**Background**

A supplier of automation components sells to builders of automatic assembly machines. They want a ready-made pneumatic pick-and-place unit: a long horizontal air slide, a short vertical one and a parallel gripper. It carries small round parts from a feeder to a nest. The machine builder bolts it in, connects air and one cable, and sets the end positions.

**Goals**

- Carry 0.2 kg; grip round parts of 4 to 10 mm diameter.
- Horizontal stroke at least 110 mm, at 300 mm/s.
- Vertical stroke at least 8 mm, at 150 mm/s.
- Fingers open at least 16 mm in all, at 100 mm/s, and press with at least 30 N each at 6 bar.
- Sideways free play at the fingertips: 0.4 mm each way at most.
- 15 cycles a minute, two shifts a day.
- Both ends of both slides adjustable with the unit mounted, and each reported by a 24 V PNP signal through one connector.

**Constraints**

- Air at 6 bar, 7 at most, through 4 mm tube. Valves and throttles belong to the machine.
- Over the full stroke, at most 460 mm long, 90 mm wide with fittings and leads, and 200 mm high. Mass at most 2 kg.
- Each end is fixed to the machine by two M3 screws, 36 mm apart across the unit.
- Off the machine it stands on a bench for setting, with at least 5 mm of air under everything that moves.
- Dry indoor use behind a guard.
- 200 units a year, at a factory cost of at most €700.
- The maker is a machine shop for pneumatic components. No single tool may cost more than €3,000, and one fitter assembles each unit with hand tools.

## Design

**What the stops do to the unit**

Lifting and pushing need little force. The hard case is the end of the long stroke. I expect the whole unit to weigh about 1.7 kg. About 1.5 kg of that travels, so with the part 1.7 kg arrives at 300 mm/s: ½ × 1.7 × 0.3² = 0.077 J. On a small polyurethane bumper I estimate a peak of 350 N, still to be tested. The air pushes on with about 100 N, so the carriage slows at (350 − 100)/1.7 = 150 m/s², about 15 g. The 0.2 kg part then pulls at the fingers with 0.2 × 150 = 30 N. These 15 g set the sizes of fingers, bushes and brackets.

**A body that travels on fixed rods**

A fixed cylinder could push its rods out, with the tool on their front plate. With a 205 mm body, 125 mm of stroke and 143.5 mm from the upright's back to the fingertips, that is 473.5 mm, over the 460 allowed. So the rods stand still between two end plates and the body travels. The plates measure 358 mm overall, and at full advance the fingertips pass the front one by 55 mm: 413 mm in all.

One round cylinder of equal area would need a 16 mm bore, and a separate guide against roll. Two 12 mm bores with 6 mm through rods, 23 mm apart, drive and guide at once. The lift uses the same section with a 90 mm body, its rods held on the upright.

**Bore and rod**

Two pistons give 2 × π/4 × (12² − 6²) = 170 mm², or 102 N at 6 bar, less about a tenth for the seals. The lift raises only 0.85 kg, 8 N. Force would allow a smaller bore, but the piston would not. It carries a seal groove outside and another directly inside it, with 0.9 mm between them. In a 10 mm bore the outer groove's floor would be 7.4 mm across and the inner groove's 7.6 mm, so no wall would be left.

Half the moving weight, 8.3 N, as one load in the middle of a 342 mm span bends a 6 mm rod by about 0.5 mm. A 5 mm rod would double that.

**Guides, seals and stops**

Each rod runs in a ball bush at each end of the body, chosen over plain bores for the two-shift duty. A turned brass guide holds bush and rod seal, and a circlip holds the guide. The lift's bushes are 66 mm apart. At 15 g its 0.85 kg pushes with 125 N. Even taken at the part's height, 66 mm under the body's middle, that loads each lower bush with 125 × (33 + 66)/66/2 = 94 N, against a rating of 131 N. The traverse's bushes are 181 mm apart and carry less.

An M4 stop bolt with a bumper and lock nut sits in each end of each body. Run right in, the traverse's bolts allow 125 mm; as supplied they are set for 114 mm. The lift is set for 10 mm.

**A bracket made from plates**

Saddle and upright in one piece would mean milling a 175 × 50 × 152 mm block, 3.6 kg of aluminium, down to about 0.25 kg. The cost aim rules that out. Saddle, upright, adapter and two braces are milled from 6 mm 6061, black anodised, and doweled where position matters.

The braces are needed. 125 N at 79 mm above the saddle is 10 N·m. Two M3 screws in the upright's edge, 3 mm from its face, would each see about 1.6 kN. The braces' foot screws, 50.5 mm back, see about 100 N each.

**One pin moves both jaws**

A 20 mm piston with an 8 mm rod closes with π/4 × (20² − 8²) × 0.6 = 158 N. A cross pin in its rod runs in a 45° slot in each jaw, so 10 mm of piston gives 10 mm per jaw and both move together. Without friction each jaw gets 79 N. Slots at 30° to the piston would give more force, but 8 mm per jaw would then need 14 mm of piston instead of 8, a longer gripper and more overhang. I estimate 35 N at each fingertip after friction, to be tested.

Flat fingers would hold by friction alone, about 10 N. Each blade therefore has a 120° vee, which holds 2 × 35 × tan 30° = 40 N along the traverse before friction, against the 30 N needed. It grips diameters from just over 3 mm, where the fingers would meet, to 12 mm.

Jaws are case-hardened 16MnCr5, ground to 0.015 mm of play at each sliding face above and below. They slide between the hard-anodised channel, a brass fork on the cylinder's flange and two steel covers.

**How the pieces are made**

- Slide bodies: 6063, both lengths from one extrusion die, then bored, honed and clear anodised. The die is the only special tool of any size.
- Pistons, guides, wear rings and bench studs: turned. Both slides share the first three, which makes 800 to 1,600 of each a year.
- Rods: hardened shaft steel, grooved for clips and tapped at one end.
- End plates: one milled piece, used four times.
- Gripper body, jaws, covers and fingers: milled. Gripper piston and flange: turned, then drilled or milled.
- Junction board: FR4, on a milled acetal backing.

Bought parts include bushes, seals, magnets, clips, stop bolts, switches, push-in elbows, connectors and tie mounts.

**Air and signals**

Six M5 elbows take the 4 mm tube. On the slides each port is drilled on through the web to the second bore, which saves a plug. Four magnetic switches lie in grooves in the bodies. Their leads run to a junction board on the upright's back, which has one six-way socket for the machine. Board and switches all ride on the carriage, so only the machine's own cable and hoses flex with the traverse. Three tie mounts on the saddle keep their pull off the socket. The lift's two leads have slack for its short stroke.

**Assembly and service**

Pistons are clipped to the rods, the rods go into the body, then guides and circlips, switches, stops and plates. The bracket is screwed together and bolted to the long slide from below. Gripper and adapter go on the short slide. Its plates then find their dowel holes in the upright, and only after that are its rods' set screws tightened through the upright, so the dowels set the span.

A 24 × 19 mm window in the upright admits a 7 mm spanner to the lower stop. Two key holes let gripper and adapter come off with the lift in place. Changing a lift switch is slower: the lift comes off the upright, and one plate off its rods.

**Check against the brief**

- Payload 0.2 kg: to be tested. The 40 N of hold and the 30 N against it both rest on estimates, and a part whose centre hangs low also tilts in vees only 3.5 mm high. The buyer must say how low it hangs; the tilt must then be worked out, and the vees made taller if they can't hold it. Parts of 4 to 10 mm: met.
- Horizontal stroke: met, 125 mm available and 114 mm as set. Vertical: met, 10 mm.
- Opening: met, 20 mm.
- Speeds: to be tested with the machine's throttles.
- 30 N per finger: to be tested; estimate 35 N.
- Sideways play: to be tested. At nominal sizes, with a part held, it is about 0.35 mm: the lift's yaw gives 0.02/23 × 127.5 = 0.11 mm, the traverse about 0.04 mm, the jaw's yaw about 0.15 mm and the cross pin in its guide slot 0.05 mm. Jaw, channel and covers at their tolerance limits could use up the rest, so these must be added up, and the jaw legs' 0.06 mm of end play cut if the sum passes 0.4 mm.
- Cycle: met on time, with about 1.3 s of motion in 4 s. Life over two shifts is to be tested.
- Adjustable ends: met for the rear, upper and lower stops. The front stop lies under the gripper, with only 25 mm above the rods for a spanner when the lift is up; to be tested. The spanner's swing must be drawn out first, and the gripper set higher if it is too small. Signals: met. The switches must be moved after the stops are reset.
- Air: M5 ports for 4 mm tube, met; holding 7 bar is to be proved by a pressure test.
- Size: met, 413 mm long over the stroke, about 77 mm wide and 176.5 mm high. Mass: met, about 1.7 kg by estimate.
- Mounting: met, by M3 threads 36 mm apart in each end plate.
- Bench clearance: met, 7.5 mm on four studs, about 7 mm with the rods' sag.
- Dry indoor use: met. Brackets, bodies and plates are anodised; the jaws are bare ground steel and rely on their grease.
- Tool limit: the one extrusion die is not costed; a quote has to show it within €3,000. Hand assembly: met, with a hand press for bushes and dowels.
- €700: not costed; parts and hours must be priced before release. Shared slide pieces, one die and flat brackets serve it.

Some weak spots stay open until the buyer answers. There are no shock absorbers, so the machine must refill slowly after dumping its air: has it a soft-start valve? The lift has no brake and sinks to its lower stop when vented, and the gripper, which has no spring, can drop its part. If the machine can't allow that, both need piloted check valves. The gripper has no sensor; one must be added unless the machine itself detects a missing part. A flat-sided part is held by friction only and needs a slower traverse.

design.py (build123d, millimetres) builds the pieces and their assembly, and ends with product, the parts list, where each made piece names the folder of its shop programs. Its other words: bodies: what moves as one, the first standing still; joins: how the copies of a body hold; joints: a tree, each at 0 in the pose drawn; after: joints that move first; stops: copies that meet at the end of a range; loops: pins that close a linkage; cables: drawn only; order: each copy with the way it comes from, and how far; show: about six seconds of the product at work; stands: false if it is held, hung or bolted down; mounted: what a wall, door or bench holds; along: threaded on before the wire is fixed; part_of: the larger machine; in_place: wound, tied or threaded where it sits; yearly: how many are made in a year; spec: the ratings, loads, sizes and flows of such a product; drives: what moves each axis; tools: tool points with their payload. Part 1 of 2:

FILE: design.py
"""Pneumatic pick-and-place unit: two twin-bore air slides and a parallel gripper on anodised brackets."""
import math
from collections import namedtuple

from build123d import *


# ---------------------------------------------------------------- holes and edges
PITCH = {2: 0.4, 2.5: 0.45, 3: 0.5, 4: 0.7, 5: 0.8}  # ISO metric coarse
CORE = {2.5: 2.05, 3: 2.5, 4: 3.3, 5: 4.2}  # tap drills
CLEAR = {2.5: 2.9, 3: 3.4, 4: 4.5}  # clearance holes
HEAD_ROOM = {3: 6, 4: 7.5}  # counterbores for ISO 4762 heads
HEAD_SINK = 3.2  # depth of an M3 counterbore
DRILL_POINT = 140
EDGE = 0.3  # broken edges and lead-ins
DOWEL, DOWEL_L, DOWEL_IN = 3, 8, 3.5  # locating dowels, and how far they are pressed in
PRESS, SLIP = -0.02, 0.02  # reamers under and over the pin
RING_SLOT = 1.1  # DIN 472 groove width
PORT, PORT_THREAD = 5, 4.5  # M5 air ports to ISO 16030, and their least depth of full thread
PORT_RUN_OUT = 1.5 * PITCH[PORT]  # of a blind port's tap past its full thread, and of the drill past the tap
PORT_TAP, PORT_DRILL = PORT_THREAD + PORT_RUN_OUT, PORT_THREAD + 2 * PORT_RUN_OUT
BORE_LEAD = 30  # degrees, of the cone that eases an O-ring into its bore
ROD_LEAD, ROD_LEAD_L = 15, 1.5  # the cone on a rod's end, over which its seal is slid
ROD_LEAD_DROP = ROD_LEAD_L * math.tan(math.radians(ROD_LEAD))
RAMP, RAMP_RISE = 20, 0.3  # degrees and height of the cone that lifts an O-ring out of a clip's groove, on the flank that bears no load (ISO 3601-2)
RAMP_L = RAMP_RISE / math.tan(math.radians(RAMP))

# ---------------------------------------------------------------- twin-bore slides
BODY_W, BODY_T, BODY_R = 46, 17, 0.5
BODY_OVER = 80  # body length less stroke
BORE, ROD, ROD_PITCH = 12, 6, 23
SEAT, SEAT_L = 13, 27  # seat of a rod guide
SEAT_GROOVE, SEAT_LAND = 13.6, 1.2  # circlip groove for a 13 mm bore, DIN 472 and JIS B 2804
SEAT_RAMPS = (0, SEAT_LAND + RING_SLOT)  # for the guide's O-ring, at the mouth and behind the groove
PORT_FROM_END = 30
RELIEF, RELIEF_L = 12.4, PORT_FROM_END + PORT / 2 + 0.2  # the ports open into it, so that the piston's seal goes in clear of their edges
CROSS_HOLE = 3  # air way through the web to the second bore
TRACK, TRACK_MOUTH, TRACK_SINK, TRACK_PITCH = 4.2, 3.3, 2, 6  # grooves for 4 mm round switches
MARK_Y, MARK_W, MARK_DEPTH = -7, 1.2, 0.4  # die line along the load face
BOLT_SINK_TOP, BOLT_SINK_UNDER = 4.5, 6.5  # counterbores of the body's mounting holes
STOP_HEAD, STOP_NUT, STOP_PAD = 2.5, 2, 1.5  # M4 stop bolt, its lock nut, and how far its pad stands out of the head
PAD_D, PAD_POCKET, PAD_SINK = 5.2, 5.8, 1.5  # the pad stands in a pocket, with room to bulge
PAD_STEM, PAD_STEM_L, PAD_KEY, PAD_KEY_L = 1.5, 3, 2, 1  # and is keyed into the shank
STOP_L, STOP_TAP = 16, 15.5
STOP_IN = 6  # how far the traverse's stops stand out for its full stroke
PLATE_W, PLATE_H, PLATE_T = 44, 15, 8
PLATE_DROP = 10  # rod axis over the plate's mounting face
PLATE_HOLES, PLATE_TAP = 36, 8
PLATE_INNER_HOLES = 11  # second pair in the mounting face
ROD_SINK, ROD_TAP = 3, 8  # the screwed rod end in its plate
CLIP_ROOT, CLIP_SLOT, CLIP_D, CLIP_T = 5, 0.8, 11, 0.7  # DIN 6799 size 5
PISTON_D, PISTON_L, PISTON_BORE, PISTON_HUB = 11.8, 14, 6.1, 8
MAGNET_D, MAGNET_L = 11.5, 3
LAND_L = (PISTON_L - MAGNET_L) / 2  # piston head and wear ring
PISTON_RING_Z = -3.75  # its seal, from the middle: it stays in the lift's bore with the stops right in
WEAR_D = 11.92
BIG_CORD, BIG_SLOT, BIG_DEPTH = 1.5, 2, 1.3  # O-ring cord, groove width, and depth for a ring that slides
STATIC_DEPTH = 1.2  # for one that stands still
SMALL_CORD, SMALL_SLOT, SMALL_DEPTH = 1, 1.5, 0.8
RUN = 0.04  # play of a turned piece in its seat
SNUG = 0.01  # play of a rod guide in its seat and of a ball bush on its rod, and the bush's interference in the guide
GUIDE_L, GUIDE_BORE, GUIDE_RING_AT = SEAT_L - SEAT_LAND - RING_SLOT, 6.4, 2
BUSH_D, BUSH_L = 10, 19  # slim linear ball bush
LIP_D, LIP_L, LIP_ROOM = 9, 2.2, 2.5  # rod seal, and the width of its groove
LIP_FLARE = 0.2  # how far each free lip reaches into rod and groove
LIP_RIM, LIP_RIM_L = 8, 1.5  # the low rim on the pressure side, over which the seal snaps in heel first
STUD_H, STUD_AF, STUD_HEX, STUD_BASE, STUD_TIP = 6, 5.5, 1.5, 5, 3
STUD_THREAD, STUD_NECK, STUD_NECK_L = 6, 2.3, 1.5  # its M3 thread, and the relief
SWITCH_L = 27.5

# ---------------------------------------------------------------- brackets
BRACKET_W, BRACKET_T = 50, 6
SADDLE_L = 175
UPRIGHT_X, UPRIGHT_H = 28, 146  # its back face, from the middle of the long slide
UPRIGHT_SCREWS, UPRIGHT_DOWELS = 14, 30  # in its lower edge
KEY_HOLE = 8  # through it, to the two screws that hold adapter and gripper, with the lift down
SPANNER_W, SPANNER_H, SPANNER_R = 24, 19, 4.5  # window in it, through which the lift's lower stop is set and locked
BRACE_Y, BRACE_L, BRACE_H = 21, 63, 86
BRACE_TOP, BRACE_KNEE, BRACE_TOE, BRACE_ANGLE = 12.5, 68, 21, 60
BRACE_RAIL, BRACE_STRUT, BRACE_INNER_R, BRACE_OUTER_R, WINDOW_R = 6, 6.5, 5, 1.5, 3.2
BRACE_FOOT_SCREW = 50.5  # from the upright
BRACE_BACK_SCREWS = (20, 77)  # over the saddle
EDGE_TAP = 8  # M3 threads in the edges of plates
ADAPTER_H, ADAPTER_Z = 80, 38.5
MOUNT_XS, MOUNT_W, MOUNT_HOLES, MOUNT_PAD, MOUNT_H = (-60, -35, -10), 19, 13, 2.3, 5  # cable-tie mounts, for the machine's hoses and cable

# ---------------------------------------------------------------- gripper
GRIP_L, GRIP_W, GRIP_H, GRIP_Z = 54, 38, 36, 57
CHANNEL_H, CHANNEL_L = 19, 18
CHANNEL_X = GRIP_L - CHANNEL_L
GRIP_STROKE = 10  # piston and each jaw
GRIP_BORE, GRIP_FLOOR = 20, 3
FLANGE_D, FLANGE_X, FLANGE_L, FLANGE_GROOVE = 22, 23, 10, 23  # DIN 472 groove for a 22 mm bore
FLANGE_SPIGOT, GRIP_MOUTH = 5.5, 21  # the flange seals in the bore itself, so its O-ring goes in clear of the seat and the circlip's groove
FLANGE_ROD_RING, FLANGE_OUTER_RING = 3, 2.5
FORK_D, FORK_T, FORK_SLOT, FORK_IN = 16, 9, 5.5, 3  # the flange's fork, which stands in the channel and guides both jaws' legs
FORK_L = CHANNEL_X + FORK_IN - FLANGE_X - FLANGE_L
GRIP_PORTS = (5, 21)
GRIP_FEED = 2  # from a port to the bore
GRIP_RELIEF_L = GRIP_FEED + 0.2  # the front feed opens into a relief between two ramps, so that the piston's seal passes clear of its edge
GRIP_PISTON_D, GRIP_HUB, GRIP_HEAD = 19.8, 12, 4
GRIP_HUB_REAR, GRIP_HUB_FRONT = 2.5, 3
GRIP_PISTON_L = GRIP_HUB_REAR + GRIP_HEAD + GRIP_HUB_FRONT
GRIP_ROD = 8  # in one piece with the piston
GRIP_SHOULDER = FLANGE_X - GRIP_STROKE  # where the rod leaves the piston's hub, jaws shut
PIN, PIN_L, PIN_SLOT, PIN_EDGE = 5, 30, 5.1, 4  # cross pin, and its distance from the channel's wall
PIN_NOSE, PIN_MOUTH = 5.5, 7  # its distance from the rod's end, and the countersinks of its slip fit in the rod
OVERRUN = 0.25  # of the pin's slots, past both ends of the stroke
GRIP_ROD_L = CHANNEL_X + PIN_EDGE + PIN_NOSE - GRIP_SHOULDER
GRIP_BANDS, GRIP_BAND_W, GRIP_BAND_DEPTH = 17.5, 5.5, 0.4
GRIP_TOP_X, GRIP_TOP_HOLES, GRIP_TOP_TAP = 33, 16.5, 5
GRIP_PEG_X, GRIP_PEG_HOLES, GRIP_PEG, GRIP_PEG_DEPTH = 29.5, 29, 2.5, 4
GRIP_SCREWS, GRIP_DOWELS, GRIP_REAR_TAP = (27, 25), 29, 10  # in the rear face
JAW_PLAY = 0.015  # at each face that slides above and below: the jaws are ground to suit their body
JAW_END_PLAY = 0.06  # of the leg, between the channel's wall and the covers
JAW_APART = 0.5  # between one jaw's neck and the other's leg
JAW_IN, JAW_OUT, JAW_H, JAW_L, JAW_LEG = 0.5, 7, 10, 44.5, 18
JAW_HEEL = 11  # the leg's outer end, which bears on the channel's wall beside the flange seat
COVER_T, COVER_GAP = 6, JAW_H + 2 * JAW_PLAY
COVER_H = (GRIP_H - COVER_GAP) / 2
COVER_SCREWS, COVER_DOWELS, COVER_DOWEL, COVER_HOLE_Z = 28, 16, 2.5, 13.5
COVER_RELIEF = 0.8  # chamfer that clears the root of the jaws' necks
TONGUE_L, TONGUE_W, TONGUE_T = 14.5, 4.8, 2  # each cover's tongue floors the pin's slot and keeps the pin in
TONGUE_Z = PIN_L / 2 + 0.2
JAW_R, JAW_STEP = 0.5, CHANNEL_L + COVER_RELIEF  # corners, and where the neck rises to its full height
JAW_RELIEF, JAW_NECK_X = 4.3, FORK_IN + 1  # room for the piston rod and the fork
FINGER_L, FINGER_T, FINGER_HOLES = 20, 7, 12
FINGER_X = JAW_L - FINGER_L / 2
BLADE_L, BLADE_T, BLADE_DROP, BLADE_TAPER, BLADE_TIP = 32.5, 4.5, 15.5, 9.5, 2
FINGER_GUSSET, FINGER_PLAY = 5, 0.1
VEE_W, VEE_H, VEE_ANGLE, VEE_R = 6, 3.5, 120, 1.3  # in each blade's gripping face, open below: it seats the head of a round part

# ---------------------------------------------------------------- fittings, board and leads
ELBOW_AF, ELBOW_HEX, ELBOW_THREAD, ELBOW_AXIS, ELBOW_REACH = 7, 4, 3.5, 11.5, 17
ELBOW_NECK, ELBOW_BARREL, ELBOW_BUTTON, ELBOW_BORE, TUBE = 7, 9, 9.5, 2.5, 4
BOARD_W, BOARD_L, BOARD_T, BOARD_R, BOARD_Z = 28, 54, 1.6, 1, 142
BOARD_HOLE, BOARD_HOLES = 2.7, ((8, 23), (-8, -23))
BACKING_T, BACKING_RECESS = 3, 1.5
BACKING_POCKETS = ((0, 15, 25.5, 6), (6.5, -21, 11, 6))  # x, y, width, length, for the solder tails
SOCKET_PITCH, SOCKET_H, SOCKET_BACK, SOCKET_FRONT, SOCKET_HOLE = 1.25, 3.5, 1.05, 4.45, 0.5
SWITCH_SOCKETS = [(6.6 * (k - 1.5), 15) for k in range(4)]
MACHINE_SOCKET = (6.5, -21)
PLUG_OUT, PLUG_GRIP = 2, 0.04  # how far a plug stands out, and how tight it sits
LEAD, CORE_WIRE = 2.8, 0.9
TIE_DOWN, TIE_W, TIE_T = 23.5, 2.5, 0.8  # the tie's place down the strut from the knee
TIE_OVER, TIE_UNDER, TIE_BESIDE = 5.8, 3, 3  # room for the leads round the strut

# ---------------------------------------------------------------- where things stand
ROD_Z = STUD_H + PLATE_DROP
SADDLE_Z = ROD_Z + BODY_T / 2
DECK_Z = SADDLE_Z + BRACKET_T
LIFT_X, LIFT_Z = UPRIGHT_X + BRACKET_T + PLATE_DROP, 109.5
ADAPTER_X = LIFT_X + BODY_T / 2
GRIP_X = ADAPTER_X + BRACKET_T

# span: between the plates; middle: of the rods, from the body's middle; stops: how far they stand out at +x and -x;
# bolts, dowels: along the body; switches: screw end and groove; elbows: where they point, at -x and +x
Slide = namedtuple("Slide", "length span middle stops bolts dowels switches elbows at")
TRAVERSE = Slide(125 + BODY_OVER, 342, -8.5, (8, 15), (-60, 60), (-35, 46), ((68.5, 1), (-47.5, 1)), (0, 5), Pos(0, 0, ROD_Z))
LIFT = Slide(10 + BODY_OVER, 116, 0, (8, 8), (-2, 22), (7, 31), ((16, 1), (11, -1)), (-38, -72), Pos(LIFT_X, 0, LIFT_Z) * Rot(0, 90, 0))
SLIDES = (TRAVERSE, LIFT)
GRIP_ELBOWS = (90, 113)
SADDLE_FRONT = TRAVERSE.length / 2
BRACE_RUN = (BRACE_KNEE - BRACE_TOE) / math.tan(math.radians(BRACE_ANGLE))

LOW, HIGH = (Align.CENTER, Align.CENTER, Align.MIN), (Align.CENTER, Align.CENTER, Align.MAX)
X, Y, Z = Vector(1, 0, 0), Vector(0, 1, 0), Vector(0, 0, 1)


def pair(distance):
    return -distance / 2, distance / 2


def drill_depth(d, tapped):
    """A tap drill goes two pitches past the thread."""
    return tapped + 2 * PITCH[d]


def travel(slide, stops):
    """How far the body goes each way along its rods, with the stops standing out so far."""
    gap = (slide.span - slide.length) / 2
    return [stops[1] - gap + slide.middle, gap + slide.middle - stops[0]]


TRAVERSE_RANGE, TRAVERSE_SET, LIFT_RANGE = travel(TRAVERSE, (STOP_IN, STOP_IN)), travel(TRAVERSE, TRAVERSE.stops), travel(LIFT, LIFT.stops)

# Hole patterns, each in the coordinates of its piece
PLATE_FEET = [(PLATE_T / 2, y, -PLATE_DROP) for y in pair(PLATE_HOLES)]
PLATE_INNER = [(PLATE_T / 2, y, -PLATE_DROP) for y in pair(PLATE_INNER_HOLES)]
PLATE_CENTRE, PLATE_SET_SCREW = (PLATE_T / 2, 0, -PLATE_DROP), (PLATE_T / 2, ROD_PITCH / 2, -PLATE_DROP)
PLATE_FACE_HOLES = [(0, y, 0) for y in pair(PLATE_HOLES)]
SADDLE_BOLTS = [(x, 0, BRACKET_T) for x in TRAVERSE.bolts]
SADDLE_DOWELS = [(x, 0, 0) for x in TRAVERSE.dowels] + [(UPRIGHT_X + BRACKET_T / 2, y, 0) for y in pair(UPRIGHT_DOWELS)]
SADDLE_MOUNTS = [(x + dx, 0, BRACKET_T) for x in MOUNT_XS for dx in pair(MOUNT_HOLES)]
SADDLE_SUNK = [(UPRIGHT_X + BRACKET_T / 2, y, 0) for y in pair(UPRIGHT_SCREWS)] + [(UPRIGHT_X - BRACE_FOOT_SCREW, y, 0) for y in pair(2 * BRACE_Y)]
LIFT_PLATES = [LIFT_Z - DECK_Z + z for z in pair(LIFT.span + PLATE_T)]
UPRIGHT_BACK = [(0, y, z) for z, holes in zip(LIFT_PLATES, (PLATE_INNER_HOLES, PLATE_HOLES)) for y in pair(holes)]
UPRIGHT_FRONT = [(BRACKET_T, y, z) for y in pair(2 * BRACE_Y) for z in BRACE_BACK_SCREWS]
UPRIGHT_PINS = [(BRACKET_T, 0, z) for z in LIFT_PLATES]
UPRIGHT_BOARD = [(0, -u, BOARD_Z - DECK_Z + v) for u, v in BOARD_HOLES]
UPRIGHT_KEY_HOLES = [(0, 0, LIFT_Z + LIFT_RANGE[0] - x - DECK_Z) for x in LIFT.bolts]
UPRIGHT_SET_HOLES = [(0, -y, z) for y, z in zip(pair(ROD_PITCH), LIFT_PLATES)]  # to the set screws of the lift's rods
SPANNER_Z = LIFT_PLATES[0] + PLATE_T / 2 + 1 + SPANNER_H / 2
UPRIGHT_EDGE = [(BRACKET_T / 2, y, 0) for y in pair(UPRIGHT_SCREWS)]
UPRIGHT_EDGE_PINS = [(BRACKET_T / 2, y, 0) for y in pair(UPRIGHT_DOWELS)]
GRIP_REAR = [(0, y, z) for y in pair(GRIP_SCREWS[0]) for z in pair(GRIP_SCREWS[1])]
GRIP_REAR_PINS = [(0, y, 0) for y in pair(GRIP_DOWELS)]
GRIP_FRONT = [(GRIP_L, y, z) for z in pair(2 * COVER_HOLE_Z) for y in pair(COVER_SCREWS)]
GRIP_FRONT_PINS = [(GRIP_L, y, z) for z in pair(2 * COVER_HOLE_Z) for y in pair(COVER_DOWELS)]
GRIP_TOP_PORTS = [(x, 0, GRIP_H / 2) for x in GRIP_PORTS]
GRIP_TOP = [(GRIP_TOP_X, y, GRIP_H / 2 - GRIP_BAND_DEPTH) for y in pair(GRIP_TOP_HOLES)]
GRIP_PEGS = [(GRIP_PEG_X, y, GRIP_H / 2) for y in pair(GRIP_PEG_HOLES)]
ADAPTER_BOLTS = [(0, 0, LIFT_Z - x - ADAPTER_Z) for x in LIFT.bolts]
ADAPTER_SUNK = [(0, y, GRIP_Z - ADAPTER_Z + z) for _, y, z in GRIP_REAR]
ADAPTER_PINS = [(0, 0, LIFT_Z - x - ADAPTER_Z) for x in LIFT.dowels] + [(0, y, GRIP_Z - ADAPTER_Z) for _, y, _ in GRIP_REAR_PINS]
COVER_SUNK = [(COVER_T, y, COVER_HOLE_Z) for y in pair(COVER_SCREWS)]
COVER_PINS = [(0, y, COVER_HOLE_Z) for y in pair(COVER_DOWELS)]
JAW_SCREWS = [(FINGER_X + x, JAW_OUT, 0) for x in pair(FINGER_HOLES)]


# ---------------------------------------------------------------- features
def facing(normal, *points):
    """Places on a face with this outward normal."""
    return [Plane(p, z_dir=normal).location for p in points]


def drilled_hole(d, depth, point=True):
    Cylinder(d / 2, depth, align=HIGH, mode=Mode.SUBTRACT)
    if point:
        with Locations(Pos(0, 0, -depth) * Rot(180, 0, 0)):
            Cone(d / 2, 0, d / 2 / math.tan(math.radians(DRILL_POINT / 2)), align=LOW, mode=Mode.SUBTRACT)


def lead_in(d):
    Cone(d / 2 - 0.1, d / 2 + EDGE, EDGE + 0.1, align=HIGH, mode=Mode.SUBTRACT)


def seal_lead_length(d, mouth):
    return (mouth - d) / 2 / math.tan(math.radians(BORE_LEAD))


def seal_lead(d, mouth):
    """Eases a seal into a bore of diameter d."""
    Cone(d / 2, mouth / 2, seal_lead_length(d, mouth), align=HIGH, mode=Mode.SUBTRACT)


def rod_end(d):
    """The lead cone that ends a rod of diameter d."""
    Cone(d / 2, d / 2 - ROD_LEAD_DROP, ROD_LEAD_L, align=HIGH)


def tapped_hole(d, depth, through=False):
    drilled_hole(d, depth, point=False)
    if not through:
        drilled_hole(CORE[d], drill_depth(d, depth))


def dowel_seat(d=DOWEL):
    """Blind and reamed, for a pressed dowel."""
    drilled_hole(d + PRESS, DOWEL_IN + 0.5, point=False)
    drilled_hole(d - 0.2, DOWEL_IN + 1.2)
    lead_in(d + PRESS)


def reamed_hole(d, depth):
    drilled_hole(d, depth, point=False)
    lead_in(d)


def sunk_hole(depth):
    """For an M3 cap screw."""
    drilled_hole(CLEAR[3], depth, point=False)
    drilled_hole(HEAD_ROOM[3], HEAD_SINK, point=False)


def ring_groove(z, width, inner, outer):
    """A turned groove about Z, between two diameters, with its middle at z."""
    with BuildSketch(Plane.XZ) as section:
        with Locations(((inner + outer) / 4, z)):
            Rectangle((outer - inner) / 2, width)
    revolve(section.sketch, Axis.Z, mode=Mode.SUBTRACT)


def rims(part, axis):
    """All edges of the two faces at the ends of an axis."""
    faces = part.faces().sort_by(axis)
    return faces[0].edges() + faces[-1].edges()


def circles(part, d):
    return [e for e in part.edges().filter_by(GeomType.CIRCLE) if abs(e.radius - d / 2) < 1e-6]


# ---------------------------------------------------------------- slides
def slide_section():
    """The extruded section, without its bores."""
    with BuildSketch() as section:
        RectangleRounded(BODY_W, BODY_T, BODY_R)
        with Locations(*[(BODY_W / 2 - TRACK_SINK, z) for z in pair(TRACK_PITCH)]):
            Circle(TRACK / 2, mode=Mode.SUBTRACT)
            Rectangle(TRACK_SINK, TRACK_MOUTH, align=(Align.MIN, Align.CENTER), mode=Mode.SUBTRACT)
        with Locations((MARK_Y, BODY_T / 2)):
            Polygon((-MARK_W / 2, 0), (0, -MARK_DEPTH), (MARK_W / 2, 0), align=None, mode=Mode.SUBTRACT)
    return section.sketch


def port_places(slide):
    return [(x, -BODY_W / 2, 0) for x in pair(slide.length - 2 * PORT_FROM_END)]


def slide_body(slide):
    with BuildPart() as body:
        extrude(Plane.YZ * slide_section(), slide.length / 2, dir=X, both=True)
        for way in (1, -1):
            end = way * slide.length / 2
            with Locations(*facing(X * way, *[(end, y, 0) for y in pair(ROD_PITCH)])):
                drilled_hole(BORE, slide.length, point=False)
                drilled_hole(SEAT, SEAT_L, point=False)
                drilled_hole(RELIEF, RELIEF_L, point=False)
                with Locations((0, 0, -RELIEF_L)):
                    seal_lead(BORE, RELIEF)
                with Locations((0, 0, -SEAT_LAND)):
                    drilled_hole(SEAT_GROOVE, RING_SLOT, point=False)
                with Locations(*[(0, 0, -depth) for depth in SEAT_RAMPS]):
                    Cone(SEAT / 2, SEAT / 2 + RAMP_RISE, RAMP_L, align=HIGH, mode=Mode.SUBTRACT)
            with Locations(*facing(X * way, (end, 0, 0))):
                tapped_hole(4, STOP_TAP)
        with Locations(*facing(-Y, *port_places(slide))):
            tapped_hole(PORT, (BODY_W - ROD_PITCH) / 2, through=True)
            drilled_hole(CROSS_HOLE, (BODY_W + ROD_PITCH) / 2, point=False)
        with Locations(*facing(Z, *[(x, 0, BODY_T / 2) for x in slide.bolts])):
            CounterBoreHole(CLEAR[4] / 2, HEAD_ROOM[4] / 2, BOLT_SINK_TOP, BODY_T)
        with Locations(*facing(-Z, *[(x, 0, -BODY_T / 2) for x in slide.bolts])):
            drilled_hole(HEAD_ROOM[4], BOLT_SINK_UNDER, point=False)
        with Locations(*facing(Z, *[(x, 0, BODY_T / 2) for x in slide.dowels])):
            dowel_seat()
    return body.part


def make_traverse_body():
    return slide_body(TRAVERSE)


def make_lift_body():
    return slide_body(LIFT)


def rod_ends(slide):
    """The plain end and the tapped end, from the middle of the piston."""
    return -slide.span / 2 - PLATE_T, slide.span / 2 + ROD_SINK


def slide_rod(slide):
    plain, tapped = rod_ends(slide)
    with BuildPart() as rod:
        with Locations((0, 0, plain + ROD_LEAD_L)):
            Cylinder(ROD / 2, tapped - plain - 2 * ROD_LEAD_L, align=LOW)
        with Locations(*facing(Z, (0, 0, tapped)), *facing(-Z, (0, 0, plain))):
            rod_end(ROD)
        for z in pair(PISTON_L + CLIP_SLOT - RAMP_L):
            ring_groove(z, CLIP_SLOT + RAMP_L, CLIP_ROOT, ROD + 1)
        with Locations(*facing(Z, (0, 0, PISTON_L / 2)), *facing(-Z, (0, 0, -PISTON_L / 2))):  # ramps for the piston's O-ring
            Cone(ROD / 2, ROD / 2 - RAMP_RISE, RAMP_L, align=HIGH)
        with Locations((0, 0, tapped)):
            tapped_hole(3, ROD_TAP)
    return rod.part


def make_traverse_rod():
    return slide_rod(TRAVERSE)


def make_lift_rod():
    return slide_rod(LIFT)


def make_end_plate():
    with BuildPart() as plate:
        with Locations((0, 0, -PLATE_DROP)):
            Box(PLATE_T, PLATE_W, PLATE_H, align=(Align.MIN, Align.CENTER, Align.MIN))
        chamfer(rims(plate, Axis.X), EDGE)
        with Locations(*facing(-X, (0, ROD_PITCH / 2, 0))):
            reamed_hole(ROD + SLIP, PLATE_T)
        with Locations(*facing(-X, (0, -ROD_PITCH / 2, 0))):
            reamed_hole(ROD + SLIP, ROD_SINK)
        with Locations(*facing(X, (PLATE_T, -ROD_PITCH / 2, 0))):
            sunk_hole(PLATE_T)
        with Locations(*facing(-X, *PLATE_FACE_HOLES)):
            tapped_hole(3, PLATE_T, through=True)
        with Locations(*facing(-Z, *PLATE_FEET)):
            tapped_hole(3, PLATE_H, through=True)
        with Locations(*facing(-Z, *PLATE_INNER)):
            tapped_hole(3, PLATE_TAP)
        with Locations(*facing(-Z, PLATE_SET_SCREW)):
            tapped_hole(3, PLATE_DROP - ROD / 4, through=True)
        with Locations(*facing(-Z, PLATE_CENTRE)):
            dowel_seat()
    return plate.part


def make_piston():
    with BuildPart() as piston:
        with Locations((0, 0, -PISTON_L / 2)):
            Cylinder(PISTON_D / 2, LAND_L, align=LOW)
            Cylinder((PISTON_HUB - RUN) / 2, PISTON_L, align=LOW)
        Hole(PISTON_BORE / 2)
        chamfer(rims(piston, Axis.Z), 0.2)
        ring_groove(PISTON_RING_Z, BIG_SLOT, BORE - 2 * BIG_DEPTH, BORE)
        ring_groove(PISTON_RING_Z, SMALL_SLOT, ROD, ROD + 2 * SMALL_DEPTH)
    return piston.part


def make_wear_ring():
    with BuildPart() as ring:
        Cylinder(WEAR_D / 2, LAND_L, align=LOW)
        chamfer(circles(ring, WEAR_D), EDGE)
        Hole(PISTON_HUB / 2)
    return ring.part


def make_rod_guide():
    """A wall between seal and bush takes the air's thrust."""
    with BuildPart() as guide:
        Cylinder((SEAT - SNUG) / 2, GUIDE_L, align=LOW)
        chamfer(guide.edges().filter_by(GeomType.CIRCLE), 0.2)
        Hole(GUIDE_BORE / 2)
        with Locations((0, 0, GUIDE_L)):
            reamed_hole(BUSH_D - SNUG, BUSH_L)
        with Locations(*facing(-Z, (0, 0, 0))):
            drilled_hole(LIP_RIM, LIP_RIM_L + LIP_ROOM, point=False)
            seal_lead(LIP_RIM, LIP_D)
        ring_groove(LIP_RIM_L + LIP_ROOM / 2, LIP_ROOM, GUIDE_BORE, LIP_D)
        ring_groove(GUIDE_RING_AT, SMALL_SLOT, SEAT - 2 * SMALL_DEPTH, SEAT)
    return guide.part


def make_cone_stud():
    with BuildPart() as stud:
        with BuildSketch():
            RegularPolygon(STUD_AF / 2, 6, major_radius=False)
        extrude(amount=-STUD_HEX)
        with Locations((0, 0, -STUD_H)):
            Cone(STUD_TIP / 2, STUD_BASE / 2, STUD_H - STUD_HEX, align=LOW)
        Cylinder(3 / 2, STUD_THREAD, align=LOW)
        chamfer(stud.faces().sort_by(Axis.Z)[-1].edges(), 0.4)
        ring_groove(STUD_NECK_L / 2, STUD_NECK_L, STUD_NECK, 4)
    return stud.part


# ---------------------------------------------------------------- brackets
def make_saddle():
    with BuildPart() as saddle:
        with Locations((SADDLE_FRONT, 0, 0)):
            Box(SADDLE_L, BRACKET_W, BRACKET_T, align=(Align.MAX, Align.CENTER, Align.MIN))
        chamfer(rims(saddle, Axis.Z), EDGE)
        with Locations(*facing(Z, *SADDLE_BOLTS)):
            tapped_hole(4, BRACKET_T, through=True)
        with Locations(*facing(Z, *SADDLE_MOUNTS)):
            tapped_hole(2.5, BRACKET_T, through=True)
        with Locations(*facing(-Z, *SADDLE_DOWELS)):
            reamed_hole(DOWEL + SLIP, BRACKET_T)
        with Locations(*facing(-Z, *SADDLE_SUNK)):
            sunk_hole(BRACKET_T)
    return saddle.part


def spanner_window():
    with BuildSketch(Plane.YZ) as window:
        with Locations((0, SPANNER_Z)):
            RectangleRounded(SPANNER_W, SPANNER_H, SPANNER_R)
    return window.sketch


def make_upright():
    with BuildPart() as upright:
        Box(BRACKET_T, BRACKET_W, UPRIGHT_H, align=(Align.MIN, Align.CENTER, Align.MIN))
        chamfer(rims(upright, Axis.X), EDGE)
        with Locations(*facing(-X, *UPRIGHT_BACK), *facing(X, *UPRIGHT_FRONT)):
            sunk_hole(BRACKET_T)
        with Locations(*facing(X, *UPRIGHT_PINS)):
            reamed_hole(DOWEL + SLIP, BRACKET_T)
        with Locations(*facing(-X, *UPRIGHT_BOARD)):
            tapped_hole(2.5, BRACKET_T, through=True)
        with Locations(*facing(-X, *UPRIGHT_KEY_HOLES)):
            drilled_hole(KEY_HOLE, BRACKET_T, point=False)
        with Locations(*facing(-X, *UPRIGHT_SET_HOLES)):
            drilled_hole(CLEAR[3], BRACKET_T, point=False)
        extrude(spanner_window(), BRACKET_T, dir=X, mode=Mode.SUBTRACT)
        with Locations(*facing(-Z, *UPRIGHT_EDGE)):
            tapped_hole(3, EDGE_TAP)
        with Locations(*facing(-Z, *UPRIGHT_EDGE_PINS)):
            dowel_seat()
    return upright.part


def brace_section():
    """The side view, from the corner between saddle and upright."""
    slope = math.tan(math.radians(BRACE_ANGLE))
    inset = BRACE_STRUT / math.sin(math.radians(BRACE_ANGLE))
    apex = BRACE_KNEE - (BRACE_STRUT + inset - BRACE_TOP) * slope
    sill = BRACE_TOE - BRACE_RAIL
    with BuildSketch() as side:
        Polygon((0, 0), (0, BRACE_H), (-BRACE_TOP, BRACE_H), (-BRACE_TOP, BRACE_KNEE), (-BRACE_TOP - BRACE_RUN, BRACE_TOE),
                (-BRACE_L, BRACE_TOE), (-BRACE_L, 0), align=None)
        fillet([v for v in side.vertices() if 0 < v.Y < BRACE_H and -BRACE_L < v.X < 0], BRACE_INNER_R)
        fillet([v for v in side.vertices() if (round(v.X, 3), round(v.Y, 3)) in ((-BRACE_TOP, BRACE_H), (-BRACE_L, BRACE_TOE))], BRACE_OUTER_R)
        with BuildSketch(mode=Mode.SUBTRACT) as window:
            Polygon((-BRACE_STRUT, BRACE_RAIL), (-BRACE_STRUT, apex), (-BRACE_STRUT - (apex - sill) / slope, sill),
                    (BRACE_RAIL - BRACE_L, sill), (BRACE_RAIL - BRACE_L, BRACE_RAIL), align=None)
            fillet(window.vertices(), WINDOW_R)
    return side.sketch


def make_brace():
    with BuildPart() as brace:
        extrude(Plane.XZ * brace_section(), BRACKET_T / 2, dir=Y, both=True)
        chamfer(rims(brace, Axis.Y), EDGE)
        with Locations(*facing(X, (0, 0, BRACE_BACK_SCREWS[0]))):
            tapped_hole(3, BRACE_STRUT, through=True)
        with Locations(*facing(X, (0, 0, BRACE_BACK_SCREWS[1]))):
            tapped_hole(3, EDGE_TAP)
        with Locations(*facing(-Z, (-BRACE_FOOT_SCREW, 0, 0))):
            tapped_hole(3, BRACE_RAIL, through=True)
    return brace.part


def make_adapter():
    with BuildPart() as adapter:
        Box(BRACKET_T, BRACKET_W, ADAPTER_H, align=(Align.MIN, Align.CENTER, Align.MIN))
        chamfer(rims(adapter, Axis.X), EDGE)
        with Locations(*facing(-X, *ADAPTER_BOLTS)):
            tapped_hole(4, BRACKET_T, through=True)
        with Locations(*facing(-X, *ADAPTER_SUNK)):
            sunk_hole(BRACKET_T)
        with Locations(*facing(-X, *ADAPTER_PINS)):
            reamed_hole(DOWEL + SLIP, BRACKET_T)
    return adapter.part


# ---------------------------------------------------------------- gripper
def make_gripper_body():
    with BuildPart() as body:
        Box(GRIP_L, GRIP_W, GRIP_H, align=(Align.MIN, Align.CENTER, Align.CENTER))
        with Locations((GRIP_L, 0, 0)):
            Box(CHANNEL_L, GRIP_W, CHANNEL_H, align=(Align.MAX, Align.CENTER, Align.CENTER), mode=Mode.SUBTRACT)
        with BuildSketch():  # guides the cross pin, above and below
            SlotCenterPoint((GRIP_L, 0), (CHANNEL_X + PIN_EDGE - OVERRUN, 0), PIN_SLOT)
        extrude(amount=GRIP_H / 2, both=True, mode=Mode.SUBTRACT)
        with Locations(*facing(X, (GRIP_L, 0, 0))):
            drilled_hole(GRIP_BORE, GRIP_L - GRIP_FLOOR, point=False)
            reamed_hole(FLANGE_D, GRIP_L - FLANGE_X - FLANGE_SPIGOT)
        with Locations(*facing(X, (FLANGE_X + FLANGE_SPIGOT, 0, 0))):
            seal_lead(GRIP_BORE, GRIP_MOUTH)
        with Locations(*facing(X, (FLANGE_X + FLANGE_L, 0, 0))):
            Cylinder(FLANGE_GROOVE / 2, RING_SLOT, align=LOW, mode=Mode.SUBTRACT)
        with BuildSketch(Plane.YZ):  # two shallow bands along the top
            with Locations(*[(y, GRIP_H / 2) for y in pair(GRIP_BANDS)]):
                Rectangle(GRIP_BAND_W, 2 * GRIP_BAND_DEPTH)
        extrude(amount=GRIP_L, dir=X, mode=Mode.SUBTRACT)
        with Locations(*facing(Z, *GRIP_TOP_PORTS)):
            drilled_hole(PORT, PORT_TAP, point=False)
            drilled_hole(CORE[PORT], PORT_DRILL, point=False)
            drilled_hole(GRIP_FEED, GRIP_H / 2, point=False)
        with BuildSketch():  # relief under the front feed
            with Locations((GRIP_PORTS[1], GRIP_BORE / 2)):
                Trapezoid(GRIP_RELIEF_L + 2 * RAMP_L, RAMP_RISE, RAMP, align=(Align.CENTER, Align.MIN))
        revolve(axis=Axis.X, mode=Mode.SUBTRACT)
        with Locations(*facing(Z, *GRIP_TOP)):
            tapped_hole(4, GRIP_TOP_TAP)
        with Locations(*facing(Z, *GRIP_PEGS)):
            drilled_hole(GRIP_PEG, GRIP_PEG_DEPTH)
        with Locations(*facing(-X, *GRIP_REAR)):
            tapped_hole(3, GRIP_REAR_TAP)
        with Locations(*facing(-X, *GRIP_REAR_PINS)):
            dowel_seat()
        with Locations(*facing(X, *GRIP_FRONT)):
            tapped_hole(3, EDGE_TAP)
        with Locations(*facing(X, *GRIP_FRONT_PINS)):
            dowel_seat(COVER_DOWEL)
    return body.part


GRIP_RING_Z = -GRIP_HUB_FRONT - GRIP_HEAD / 2


def make_gripper_piston():
    rod = GRIP_ROD - RUN
    with BuildPart() as piston:
        Cylinder(GRIP_HUB / 2, GRIP_PISTON_L, align=HIGH)
        with Locations((0, 0, GRIP_RING_Z)):
            Cylinder(GRIP_PISTON_D / 2, GRIP_HEAD)
        chamfer(circles(piston, GRIP_PISTON_D) + list(rims(piston, Axis.Z)), 0.2)
        ring_groove(GRIP_RING_Z, BIG_SLOT, GRIP_BORE - 2 * BIG_DEPTH, GRIP_BORE)
        Cylinder(rod / 2, GRIP_ROD_L - ROD_LEAD_L, align=LOW)
        with Locations((0, 0, GRIP_ROD_L)):
            rod_end(rod)
        for way in (X, -X):
            with Locations(*facing(way, way * rod / 2 + Z * (GRIP_ROD_L - PIN_NOSE))):
                CounterSinkHole((PIN + SLIP) / 2, PIN_MOUTH / 2, rod, 90)
    return piston.part


def make_gripper_flange():
    with BuildPart() as flange:
        with Locations((0, 0, FLANGE_SPIGOT)):
            Cylinder((FLANGE_D - RUN) / 2, FLANGE_L - FLANGE_SPIGOT, align=LOW)
        chamfer(circles(flange, FLANGE_D - RUN), 0.2)
        Cylinder((GRIP_BORE - RUN) / 2, FLANGE_SPIGOT, align=LOW)
        with BuildSketch(Plane.XY.offset(FLANGE_L)):
            Circle(FORK_D / 2)
            Rectangle(FORK_T, FORK_D + 1, mode=Mode.INTERSECT)
        extrude(amount=FORK_L)
        chamfer(rims(flange, Axis.Z), EDGE)
        with Locations(*facing(-Z, (0, 0, 0))):
            reamed_hole(GRIP_ROD, FLANGE_L + FORK_L)
        with Locations((0, 0, FLANGE_L)):  # room for the cross pin
            Box(FORK_D, FORK_SLOT, FORK_L, align=LOW, mode=Mode.SUBTRACT)
        ring_groove(FLANGE_ROD_RING, BIG_SLOT, GRIP_ROD - 1, GRIP_ROD - RUN + 2 * BIG_DEPTH)
        ring_groove(FLANGE_OUTER_RING, BIG_SLOT, GRIP_BORE - 2 * STATIC_DEPTH, GRIP_BORE)
    return flange.part


JAW_BACK, JAW_FRONT = JAW_END_PLAY / 2, CHANNEL_L - JAW_END_PLAY / 2
JAW_SOLE, JAW_SHELF, JAW_CROWN = JAW_PLAY - CHANNEL_H / 2, -FORK_T / 2 - JAW_PLAY, FORK_T / 2 - JAW_APART
JAW_RELIEF_END = PIN_EDGE + PIN_NOSE + 0.2
JAW_NECK = [(JAW_NECK_X, JAW_OUT), (JAW_NECK_X, JAW_RELIEF), (JAW_RELIEF_END, JAW_RELIEF), (JAW_RELIEF_END + JAW_RELIEF - JAW_IN, JAW_IN), (JAW_L, JAW_IN), (JAW_L, JAW_OUT)]
JAW_CAM = [(PIN_EDGE + along, -along) for along in (-OVERRUN, GRIP_STROKE + OVERRUN)]


def make_jaw():
    """Over the whole stroke the leg slides between the channel's floor and the flange's fork, and the neck between the two covers.
    The other jaw is the same piece turned over; the two never touch."""
    with BuildPart() as jaw:
        with BuildSketch(Plane.XY.offset(JAW_SOLE)) as leg:
            with Locations((JAW_BACK, -JAW_LEG)):
                Rectangle(JAW_FRONT - JAW_BACK, JAW_LEG + JAW_HEEL, align=Align.MIN)
            fillet(leg.vertices(), JAW_R)
            SlotArc(Edge.make_line(*JAW_CAM), PIN_SLOT, mode=Mode.SUBTRACT)
        extrude(amount=JAW_SHELF - JAW_SOLE)
        with BuildSketch(Plane.XY.offset(-JAW_H / 2)) as neck:
            Polygon(*JAW_NECK, align=None)
            fillet([v for v in neck.vertices() if abs(v.X - JAW_RELIEF_END) < 1e-6], 3.5)
        extrude(amount=JAW_H, dir=Z)
        fillet(jaw.edges(Select.NEW).filter_by(Plane.XY), JAW_R)  # between neck and leg, against cracks in the quench
        with BuildSketch(Plane.XZ):  # room for the other jaw's leg
            with Locations((JAW_STEP, JAW_CROWN)):
                RectangleRounded(2 * JAW_STEP, JAW_H, JAW_R, align=(Align.MAX, Align.MIN))
        extrude(amount=JAW_HEEL, both=True, mode=Mode.SUBTRACT)
        with Locations(*facing(Y, *JAW_SCREWS)):
            tapped_hole(3, JAW_OUT - JAW_IN, through=True)
        with Locations(*facing(Y, (FINGER_X, JAW_OUT, 0))):
            reamed_hole(DOWEL + PRESS, JAW_OUT - JAW_IN)
    return jaw.part


def make_jaw_cover():
    with BuildPart() as cover:
        with Locations((0, 0, COVER_GAP / 2)):
            Box(COVER_T, GRIP_W, COVER_H, align=(Align.MIN, Align.CENTER, Align.MIN))
        chamfer(cover.edges().filter_by(Axis.Y).group_by(Axis.Z)[0].sort_by(Axis.X)[0], COVER_RELIEF)
        chamfer(cover.faces().sort_by(Axis.X)[-1].edges(), EDGE)
        with Locations((0, 0, TONGUE_Z)):
            Box(TONGUE_L, TONGUE_W, TONGUE_T, align=(Align.MAX, Align.CENTER, Align.MIN))
        with Locations(*facing(X, *COVER_SUNK)):
            sunk_hole(COVER_T)
        with Locations(*facing(-X, *COVER_PINS)):
            reamed_hole(COVER_DOWEL + SLIP, COVER_T)
    return cover.part


BLADE_END = FINGER_L / 2 + BLADE_L
FINGER_STEP = -JAW_H / 2 - FINGER_PLAY
FINGER_SECTION = [(0, -BLADE_DROP), (JAW_OUT, -BLADE_DROP), (JAW_OUT, -JAW_H / 2 - FINGER_GUSSET), (JAW_OUT + FINGER_GUSSET, -JAW_H / 2),
                  (JAW_OUT + FINGER_T, -JAW_H / 2), (JAW_OUT + FINGER_T, JAW_H / 2), (JAW_OUT, JAW_H / 2), (JAW_OUT, FINGER_STEP), (0, FINGER_STEP)]
BLADE_PLAN = [(0, 0), (BLADE_END, 0), (BLADE_END, BLADE_TIP), (BLADE_END - BLADE_TAPER, JAW_OUT), (0, JAW_OUT)]
BLADE_ROOT_R = 3.2
VEE_X, VEE_DEPTH = BLADE_END - BLADE_TAPER, VEE_W / 2 / math.tan(math.radians(VEE_ANGLE / 2))
VEE_PLAN = [(VEE_X - 2 * VEE_W, -3 * VEE_DEPTH), (VEE_X + 2 * VEE_W, -3 * VEE_DEPTH), (VEE_X, VEE_DEPTH)]


def make_left_finger():
    with BuildPart() as finger:
        with BuildSketch(Plane.YZ):
            Polygon(*FINGER_SECTION, align=None)
        extrude(amount=FINGER_L / 2, both=True)
        with BuildSketch(Plane.XY.offset(-BLADE_DROP)):
            Polygon(*BLADE_PLAN, align=None)
        extrude(amount=BLADE_T, dir=Z)
        with BuildSketch(Plane.XY.offset(-BLADE_DROP)) as vee:
            Polygon(*VEE_PLAN, align=None)
            fillet(vee.vertices().sort_by(Axis.Y)[-1], VEE_R)
        extrude(amount=VEE_H, dir=Z, mode=Mode.SUBTRACT)
        root = Vector(FINGER_L / 2, JAW_OUT / 2, BLADE_T - BLADE_DROP)
        with BuildSketch(Plane.XZ):  # blends the blade into the web
            with Locations((root.X, root.Z)):
                Rectangle(BLADE_ROOT_R, BLADE_ROOT_R, align=Align.MIN)
                with Locations((BLADE_ROOT_R, BLADE_ROOT_R)):
                    Circle(BLADE_ROOT_R, mode=Mode.SUBTRACT)
        extrude(amount=JAW_OUT, dir=Y)
        with Locations(*facing(Y, *[(x, JAW_OUT + FINGER_T, 0) for x in pair(FINGER_HOLES)])):
            drilled_hole(CLEAR[3], FINGER_T, point=False)
        with Locations(*facing(Y, (0, JAW_OUT + FINGER_T, 0))):
            reamed_hole(DOWEL + SLIP, FINGER_T)
    return finger.part


def make_right_finger():
    left = make_left_finger()
    with BuildPart() as finger:
        mirror(left, Plane.XZ)
    return finger.part


# ---------------------------------------------------------------- junction board
def socket_pins(ways):
    return [(k - (ways - 1) / 2) * SOCKET_PITCH for k in range(ways)]


def make_junction_board():
    with BuildPart() as board:
        with BuildSketch():
            RectangleRounded(BOARD_W, BOARD_L, BOARD_R)
            with Locations(*BOARD_HOLES):
                Circle(BOARD_HOLE / 2, mode=Mode.SUBTRACT)
            for (x, y), ways in [*[(at, 3) for at in SWITCH_SOCKETS], (MACHINE_SOCKET, 6)]:
                with Locations(*[(x + dx, y) for dx in socket_pins(ways)]):
                    Circle(SOCKET_HOLE / 2, mode=Mode.SUBTRACT)
        extrude(amount=BOARD_T)
    return board.part


BACKING_POCKET_R = 2.2


def make_board_backing():
    with BuildPart() as backing:
        with BuildSketch():
            RectangleRounded(BOARD_W, BOARD_L, BOARD_R)
            with Locations(*BOARD_HOLES):
                Circle(CLEAR[2.5] / 2, mode=Mode.SUBTRACT)
        extrude(amount=BACKING_T)
        with BuildSketch(Plane.XY.offset(BACKING_T)):
            for x, y, width, length in BACKING_POCKETS:
                with Locations((x, y)):
                    RectangleRounded(width, length, BACKING_POCKET_R)
        extrude(amount=-BACKING_RECESS, mode=Mode.SUBTRACT)
    return backing.part


# ---------------------------------------------------------------- bought parts
def hexagon(across_flats, height, z=0):
    with BuildSketch(Plane.XY.offset(z)) as section:
        RegularPolygon(across_flats / 2, 6, major_radius=False)
    return extrude(section.sketch, height, mode=Mode.PRIVATE)


def shank(d, length):
    Cylinder(d / 2, length, align=HIGH)


def make_cap_screw(d, length):
    """ISO 4762"""
    head, key = {2.5: (4.5, 2), 3: (5.5, 2.5), 4: (7, 3)}[d]
    with BuildPart() as screw:
        Cylinder(head / 2, d, align=LOW)
        shank(d, length)
        chamfer(rims(screw, Axis.Z), d / 10)
        add(hexagon(key, 0.55 * d, 0.45 * d), mode=Mode.SUBTRACT)
    return screw.part


def make_button_screw():
    """ISO 7380 M2.5 x 10"""
    with BuildPart() as screw:
        with BuildSketch(Plane.XZ):
            with BuildLine():
                Polyline((0.95, 1.4), (0, 1.4), (0, 0), (2.35, 0), (2.35, 0.2))
                RadiusArc((2.35, 0.2), (0.95, 1.4), -2.6)
            make_face()
        revolve(axis=Axis.Z)
        shank(2.5, 10)
        chamfer(screw.faces().sort_by(Axis.Z)[0].edges(), 0.3)
        add(hexagon(1.5, 0.9, 0.5), mode=Mode.SUBTRACT)
    return screw.part


def make_set_screw(d, length):
    """ISO 4026"""
    with BuildPart() as screw:
        shank(d, length)
        chamfer(screw.faces().sort_by(Axis.Z)[0].edges(), 0.12 * d)
        add(hexagon({2: 0.9, 3: 1.5}[d], -0.39 * length), mode=Mode.SUBTRACT)
    return screw.part


def crowned_hexagon(height):
    """The 7 mm hexagon of an M4 head or nut."""
    with BuildPart() as blank:
        Cylinder(4.1, height, align=LOW)
        chamfer(blank.edges().filter_by(GeomType.CIRCLE), 0.5)
        add(hexagon(7, height), mode=Mode.INTERSECT)
    return blank.part


def make_stop_pad():
    """Moulded into its stop bolt, and drawn about the same origin."""
    with BuildPart() as pad:
        with Locations((0, 0, STOP_HEAD - PAD_SINK)):
            Cylinder(PAD_D / 2, PAD_SINK + STOP_PAD, align=LOW)
            Cylinder(PAD_STEM / 2, PAD_STEM_L, align=HIGH)
            with Locations((0, 0, -PAD_STEM_L)):
                Cylinder(PAD_KEY / 2, PAD_KEY_L, align=LOW)
        fillet(pad.faces().sort_by(Axis.Z)[-1].edges(), EDGE)
    return pad.part


def make_stop_bolt():
    head, pad = crowned_hexagon(STOP_HEAD), make_stop_pad()
    with BuildPart() as bolt:
        add(head)
        shank(4, STOP_L)
        chamfer(bolt.faces().sort_by(Axis.Z)[0].edges(), 0.5)
        with Locations((0, 0, STOP_HEAD)):
            drilled_hole(PAD_POCKET, PAD_SINK, point=False)
        add(pad, mode=Mode.SUBTRACT)
    return bolt.part


def make_lock_nut():
    """ISO 4035 M4"""
    blank = crowned_hexagon(STOP_NUT)
    with BuildPart() as nut:
        add(blank)
        Hole(4 / 2)
    return nut.part


def make_ring(bore, outside, length):
    """A washer or ring magnet."""
    with BuildPart() as ring:
        Cylinder(outside / 2, length, align=LOW)
        Hole(bore / 2)
    return ring.part


def make_pin(d, length):
    with BuildPart() as pin:
        Cylinder(d / 2, length, align=LOW)
        chamfer(pin.edges().filter_by(GeomType.CIRCLE), d / 10)
    return pin.part


def make_o_ring(bore, cord):
    with BuildPart() as ring:
        Torus((bore + cord) / 2, cord / 2)
    return ring.part


def make_e_clip():
    """DIN 6799"""
    with BuildPart() as clip:
        with BuildSketch():
            Circle(CLIP_D / 2)
            Circle(CLIP_ROOT / 2, mode=Mode.SUBTRACT)
            Rectangle(CLIP_D, 0.82 * CLIP_ROOT, align=(Align.MIN, Align.CENTER), mode=Mode.SUBTRACT)
        extrude(amount=CLIP_T)
    return clip.part


def make_circlip(groove, lug, back, hole, gap):
    """A bore circlip, sprung into its groove."""
    outer = groove / 2
    reach, across = outer - lug + hole, gap / 2 + hole
    turn = math.asin(across / reach)
    with BuildPart() as ring:
        with BuildSketch():
            Circle(outer + back)
            with Locations((0, -0.2 * back)):
                Circle(outer - 0.8 * back, mode=Mode.SUBTRACT)
            with Locations(Rot(0, 0, math.degrees(turn))):
                with Locations((-gap / 4, -outer)):
                    Rectangle(2 * hole + gap / 2, 2 * lug)
            mirror(about=Plane.YZ)
            Circle(outer, mode=Mode.INTERSECT)
            Rectangle(gap, 2 * outer, align=(Align.CENTER, Align.MAX), mode=Mode.SUBTRACT)
            with Locations(*[(x, -reach * math.cos(turn)) for x in pair(2 * across)]):
                Circle(hole / 2, mode=Mode.SUBTRACT)
        extrude(amount=1)
    return ring.part


def make_ball_bush():
    with BuildPart() as bush:
        Cylinder(BUSH_D / 2, BUSH_L, align=LOW)
        chamfer(bush.edges().filter_by(GeomType.CIRCLE), 0.2)
        Hole((ROD + SNUG) / 2)
    return bush.part

def make_rod_seal():
    """A U-cup as moulded: heel on z = 0, flared lips toward the pressure."""
    r, w = ROD / 2, (LIP_D - ROD) / 2
    flare = LIP_FLARE / w
    section = [(0.5, 0.55), (0.25, 1), (0, 1), (-flare, 0.82), (0.05, 0.4), (0.05, 0), (0.95, 0), (0.95, 0.4), (1 + flare, 0.82), (1, 1), (0.75, 1)]
    with BuildPart() as seal:
        with BuildSketch(Plane.XZ):
            Polygon(*[(r + a * w, b * LIP_L) for a, b in section], align=None)
        revolve(axis=Axis.Z)
    return seal.part


def make_switch():
    """Lies along -x from its screw end; +y is the groove's mouth."""
    with BuildPart() as switch:
        with BuildSketch(Plane.YZ):
            Circle((TRACK - 0.1) / 2)
            Rectangle(TRACK_SINK, TRACK_MOUTH - 0.2, align=(Align.MIN, Align.CENTER))
            with Locations((TRACK_SINK - 0.1, 0)):
                Rectangle(1, TRACK, align=(Align.MIN, Align.CENTER), mode=Mode.SUBTRACT)
        extrude(amount=-SWITCH_L)
        with Locations(*facing(Y, (-2.5, TRACK_SINK, 0))):
            drilled_hole(2, TRACK + 1, point=False)
        with Locations((-19.5, TRACK_SINK - 0.1, 0)):  # lamp window
            Box(2.5, 0.4, 1.2, mode=Mode.SUBTRACT)
    return switch.part


def make_elbow_stud():
    with BuildPart() as stud:
        add(hexagon(ELBOW_AF, ELBOW_HEX))
        shank(PORT, ELBOW_THREAD)
        chamfer(stud.faces().sort_by(Axis.Z)[0].edges(), 0.5)
        Cylinder(ELBOW_BORE / 2 + 1, ELBOW_HEX + 4, align=LOW)
        with Locations((0, 0, ELBOW_HEX + 2)):  # barb on which the body swivels
            Cone(ELBOW_BORE / 2 + 1.4, ELBOW_BORE / 2 + 1, 1.2, align=LOW)
        Hole(ELBOW_BORE / 2)
    return stud.part


def make_elbow_body():
    mouth, knee = ELBOW_REACH - 2, ELBOW_NECK / 2 + 0.15
    with BuildPart() as body:
        with Locations((0, 0, ELBOW_HEX)):
            Cylinder(ELBOW_NECK / 2, ELBOW_AXIS - ELBOW_HEX, align=LOW)
        with BuildSketch(Plane.XZ):
            with BuildLine():
                RadiusArc((-knee, ELBOW_AXIS), (0, ELBOW_AXIS + knee), knee)
                Polyline((0, ELBOW_AXIS + knee), (4.5, ELBOW_AXIS + knee), (6.5, ELBOW_AXIS + ELBOW_BARREL / 2), (mouth, ELBOW_AXIS + ELBOW_BARREL / 2),
                         (mouth, ELBOW_AXIS), (-knee, ELBOW_AXIS))
            make_face()
        revolve(axis=Axis((0, 0, ELBOW_AXIS), X))
        with Locations((0, 0, ELBOW_HEX)):
            Cylinder(ELBOW_BORE / 2 + 1, 4, align=LOW, mode=Mode.SUBTRACT)
            Cylinder(ELBOW_BORE / 2, ELBOW_AXIS - ELBOW_HEX + 1, align=LOW, mode=Mode.SUBTRACT)
            with Locations((0, 0, 2)):
                Cylinder(ELBOW_BORE / 2 + 1.4, 1.2, align=LOW, mode=Mode.SUBTRACT)
        with Locations(*facing(X, (mouth, 0, ELBOW_AXIS))):
            drilled_hole(ELBOW_BORE - 0.2, mouth, point=False)
            drilled_hole(TUBE + 0.2, mouth - 4, point=False)
            drilled_hole(TUBE + 2, 5, point=False)
            with Locations((0, 0, -3)):
                drilled_hole(TUBE + 3, 2, point=False)
    return body.part


def make_elbow_button():
    with BuildPart() as button:
        with Locations(*facing(X, (ELBOW_REACH, 0, ELBOW_AXIS))):
            Cylinder(ELBOW_BUTTON / 2, 1.4, align=HIGH)
            chamfer(button.faces().sort_by(Axis.X)[-1].edges(), 0.4)
            Cylinder(TUBE / 2 + 1, 6, align=HIGH)
            with Locations((0, 0, -5)):  # barb that keeps it in the body
                Cylinder(TUBE / 2 + 1.4, 1, align=HIGH)
            drilled_hole(TUBE + 0.2, 6, point=False)
    return button.part


def make_tie_mount():
    with BuildPart() as mount:
        with BuildSketch():
            RectangleRounded(MOUNT_W, MOUNT_W, 1)
        extrude(amount=1.2)
        with BuildSketch(Plane.XY.offset(1.2)):
            Rectangle(MOUNT_W - 1.5, MOUNT_W - 1.5)
        with BuildSketch(Plane.XY.offset(MOUNT_H)):
            Rectangle(7, 7)
        loft()
        with Locations((0, 0, 1.2)):  # the tie passes under the bridge
            Box(4.2, MOUNT_W, MOUNT_H - 2.4, align=LOW, mode=Mode.SUBTRACT)
        with Locations(*[(x, 0, 0) for x in pair(MOUNT_HOLES)]):
            Cylinder(2.9, MOUNT_PAD, align=LOW)
            Hole(CLEAR[2.5] / 2)
            with Locations((0, 0, MOUNT_PAD)):
                Box(5.8, 5.8, MOUNT_H, align=LOW, mode=Mode.SUBTRACT)
    return mount.part


def make_cable_tie():
    """Round the strut and the leads: x stands off the strut's upper edge, y off the brace's outer face."""
    low, width = -BRACE_STRUT - TIE_UNDER, BRACKET_T + TIE_BESIDE
    with BuildPart() as tie:
        with BuildSketch() as loop:
            Polygon((0, 0), (-BRACE_STRUT, 0), (low, -3), (low, -width + 2), (-BRACE_STRUT, -width), (TIE_OVER - 0.8, -width), (TIE_OVER, -width + 0.8),
                    (TIE_OVER, -0.8), (TIE_OVER - 0.8, 0), align=None)
            inside = loop.sketch
            offset(amount=TIE_T)
            add(inside, mode=Mode.SUBTRACT)
        extrude(amount=TIE_W / 2, both=True)
        with Locations((TIE_OVER + 0.2, -1.8, 0)):
            Box(3.6, 4.6, 4.6, align=(Align.MIN, Align.CENTER, Align.CENTER))
            Box(8.5, TIE_T, TIE_W, align=(Align.MIN, Align.CENTER, Align.CENTER))
    return tie.part


def make_socket(ways):
    """Right-angled, keyed, with its mouth toward -y."""
    width = (ways - 1) * SOCKET_PITCH + 3
    with BuildPart() as socket:
        with Locations((0, SOCKET_BACK, 0)):
            Box(width, SOCKET_BACK + SOCKET_FRONT, SOCKET_H, align=(Align.CENTER, Align.MAX, Align.MIN))
        with Locations((0, -SOCKET_FRONT, SOCKET_H / 2)):
            Box(width - 1, 3, SOCKET_H - 1, align=(Align.CENTER, Align.MIN, Align.CENTER), mode=Mode.SUBTRACT)
            with Locations((0, 0, 1)):
                Box(1.2, 3, 1, align=(Align.CENTER, Align.MIN, Align.MIN), mode=Mode.SUBTRACT)
        with Locations(*[(x, 0, 0) for x in socket_pins(ways)]):
            Cylinder(0.2, BOARD_T + 0.8, align=HIGH)
    return socket.part


def make_plug():
    with BuildPart() as plug:
        with Locations((0, -SOCKET_FRONT - PLUG_OUT, SOCKET_H / 2)):
            Box(2 * SOCKET_PITCH + 2 + PLUG_GRIP, 3 + PLUG_OUT, SOCKET_H - 1, align=(Align.CENTER, Align.MIN, Align.CENTER))
            Box(1.1, 3 + PLUG_OUT, SOCKET_H / 2, align=(Align.CENTER, Align.MIN, Align.MIN))  # key
    return plug.part


# ---------------------------------------------------------------- places
ALONG_X, OVER = Rot(0, 90, 0), Rot(180, 0, 0)


def on(piece_at, normal, points, sink=0):
    """Places on a face of a placed piece, sunk into it."""
    return [piece_at * place * Pos(0, 0, -sink) for place in facing(normal, *points)]


ENDS = [(s, s.at * Rot(0, 0, turn), stop) for s in SLIDES for turn, stop in zip((0, 180), s.stops)]
PLATES = [s.at * Pos(s.middle, 0, 0) * Rot(0, 0, turn) * Pos(s.span / 2, 0, 0) for s in SLIDES for turn in (0, 180)]
RODS = [s.at * Pos(s.middle, 0, 0) * Rot(0, 0, turn) * Pos(0, -ROD_PITCH / 2, 0) * ALONG_X for s in SLIDES for turn in (0, 180)]
CLIPS = [rod * flip * Pos(0, 0, PISTON_L / 2 + 0.03) for rod in RODS for flip in (Pos(), OVER)]
GUIDES = [end * Pos(s.length / 2 - SEAT_L, y, 0) * ALONG_X for s, end, _ in ENDS for y in pair(ROD_PITCH)]
NUTS = [end * Pos(s.length / 2, 0, 0) * ALONG_X for s, end, _ in ENDS]
STOPS = [nut * Pos(0, 0, stop - STOP_PAD - STOP_HEAD) for nut, (_, _, stop) in zip(NUTS, ENDS)]
SWITCHES = [s.at * Pos(x, BODY_W / 2 - TRACK_SINK, track * TRACK_PITCH / 2) for s in SLIDES for x, track in s.switches]
SADDLE_AT, UPRIGHT_AT, ADAPTER_AT = Pos(0, 0, SADDLE_Z), Pos(UPRIGHT_X, 0, DECK_Z), Pos(ADAPTER_X, 0, ADAPTER_Z)
GRIP_AT = Pos(GRIP_X, 0, GRIP_Z)
GRIP_PISTON_AT, FLANGE_AT = GRIP_AT * Pos(GRIP_SHOULDER, 0, 0) * ALONG_X, GRIP_AT * Pos(FLANGE_X, 0, 0) * ALONG_X
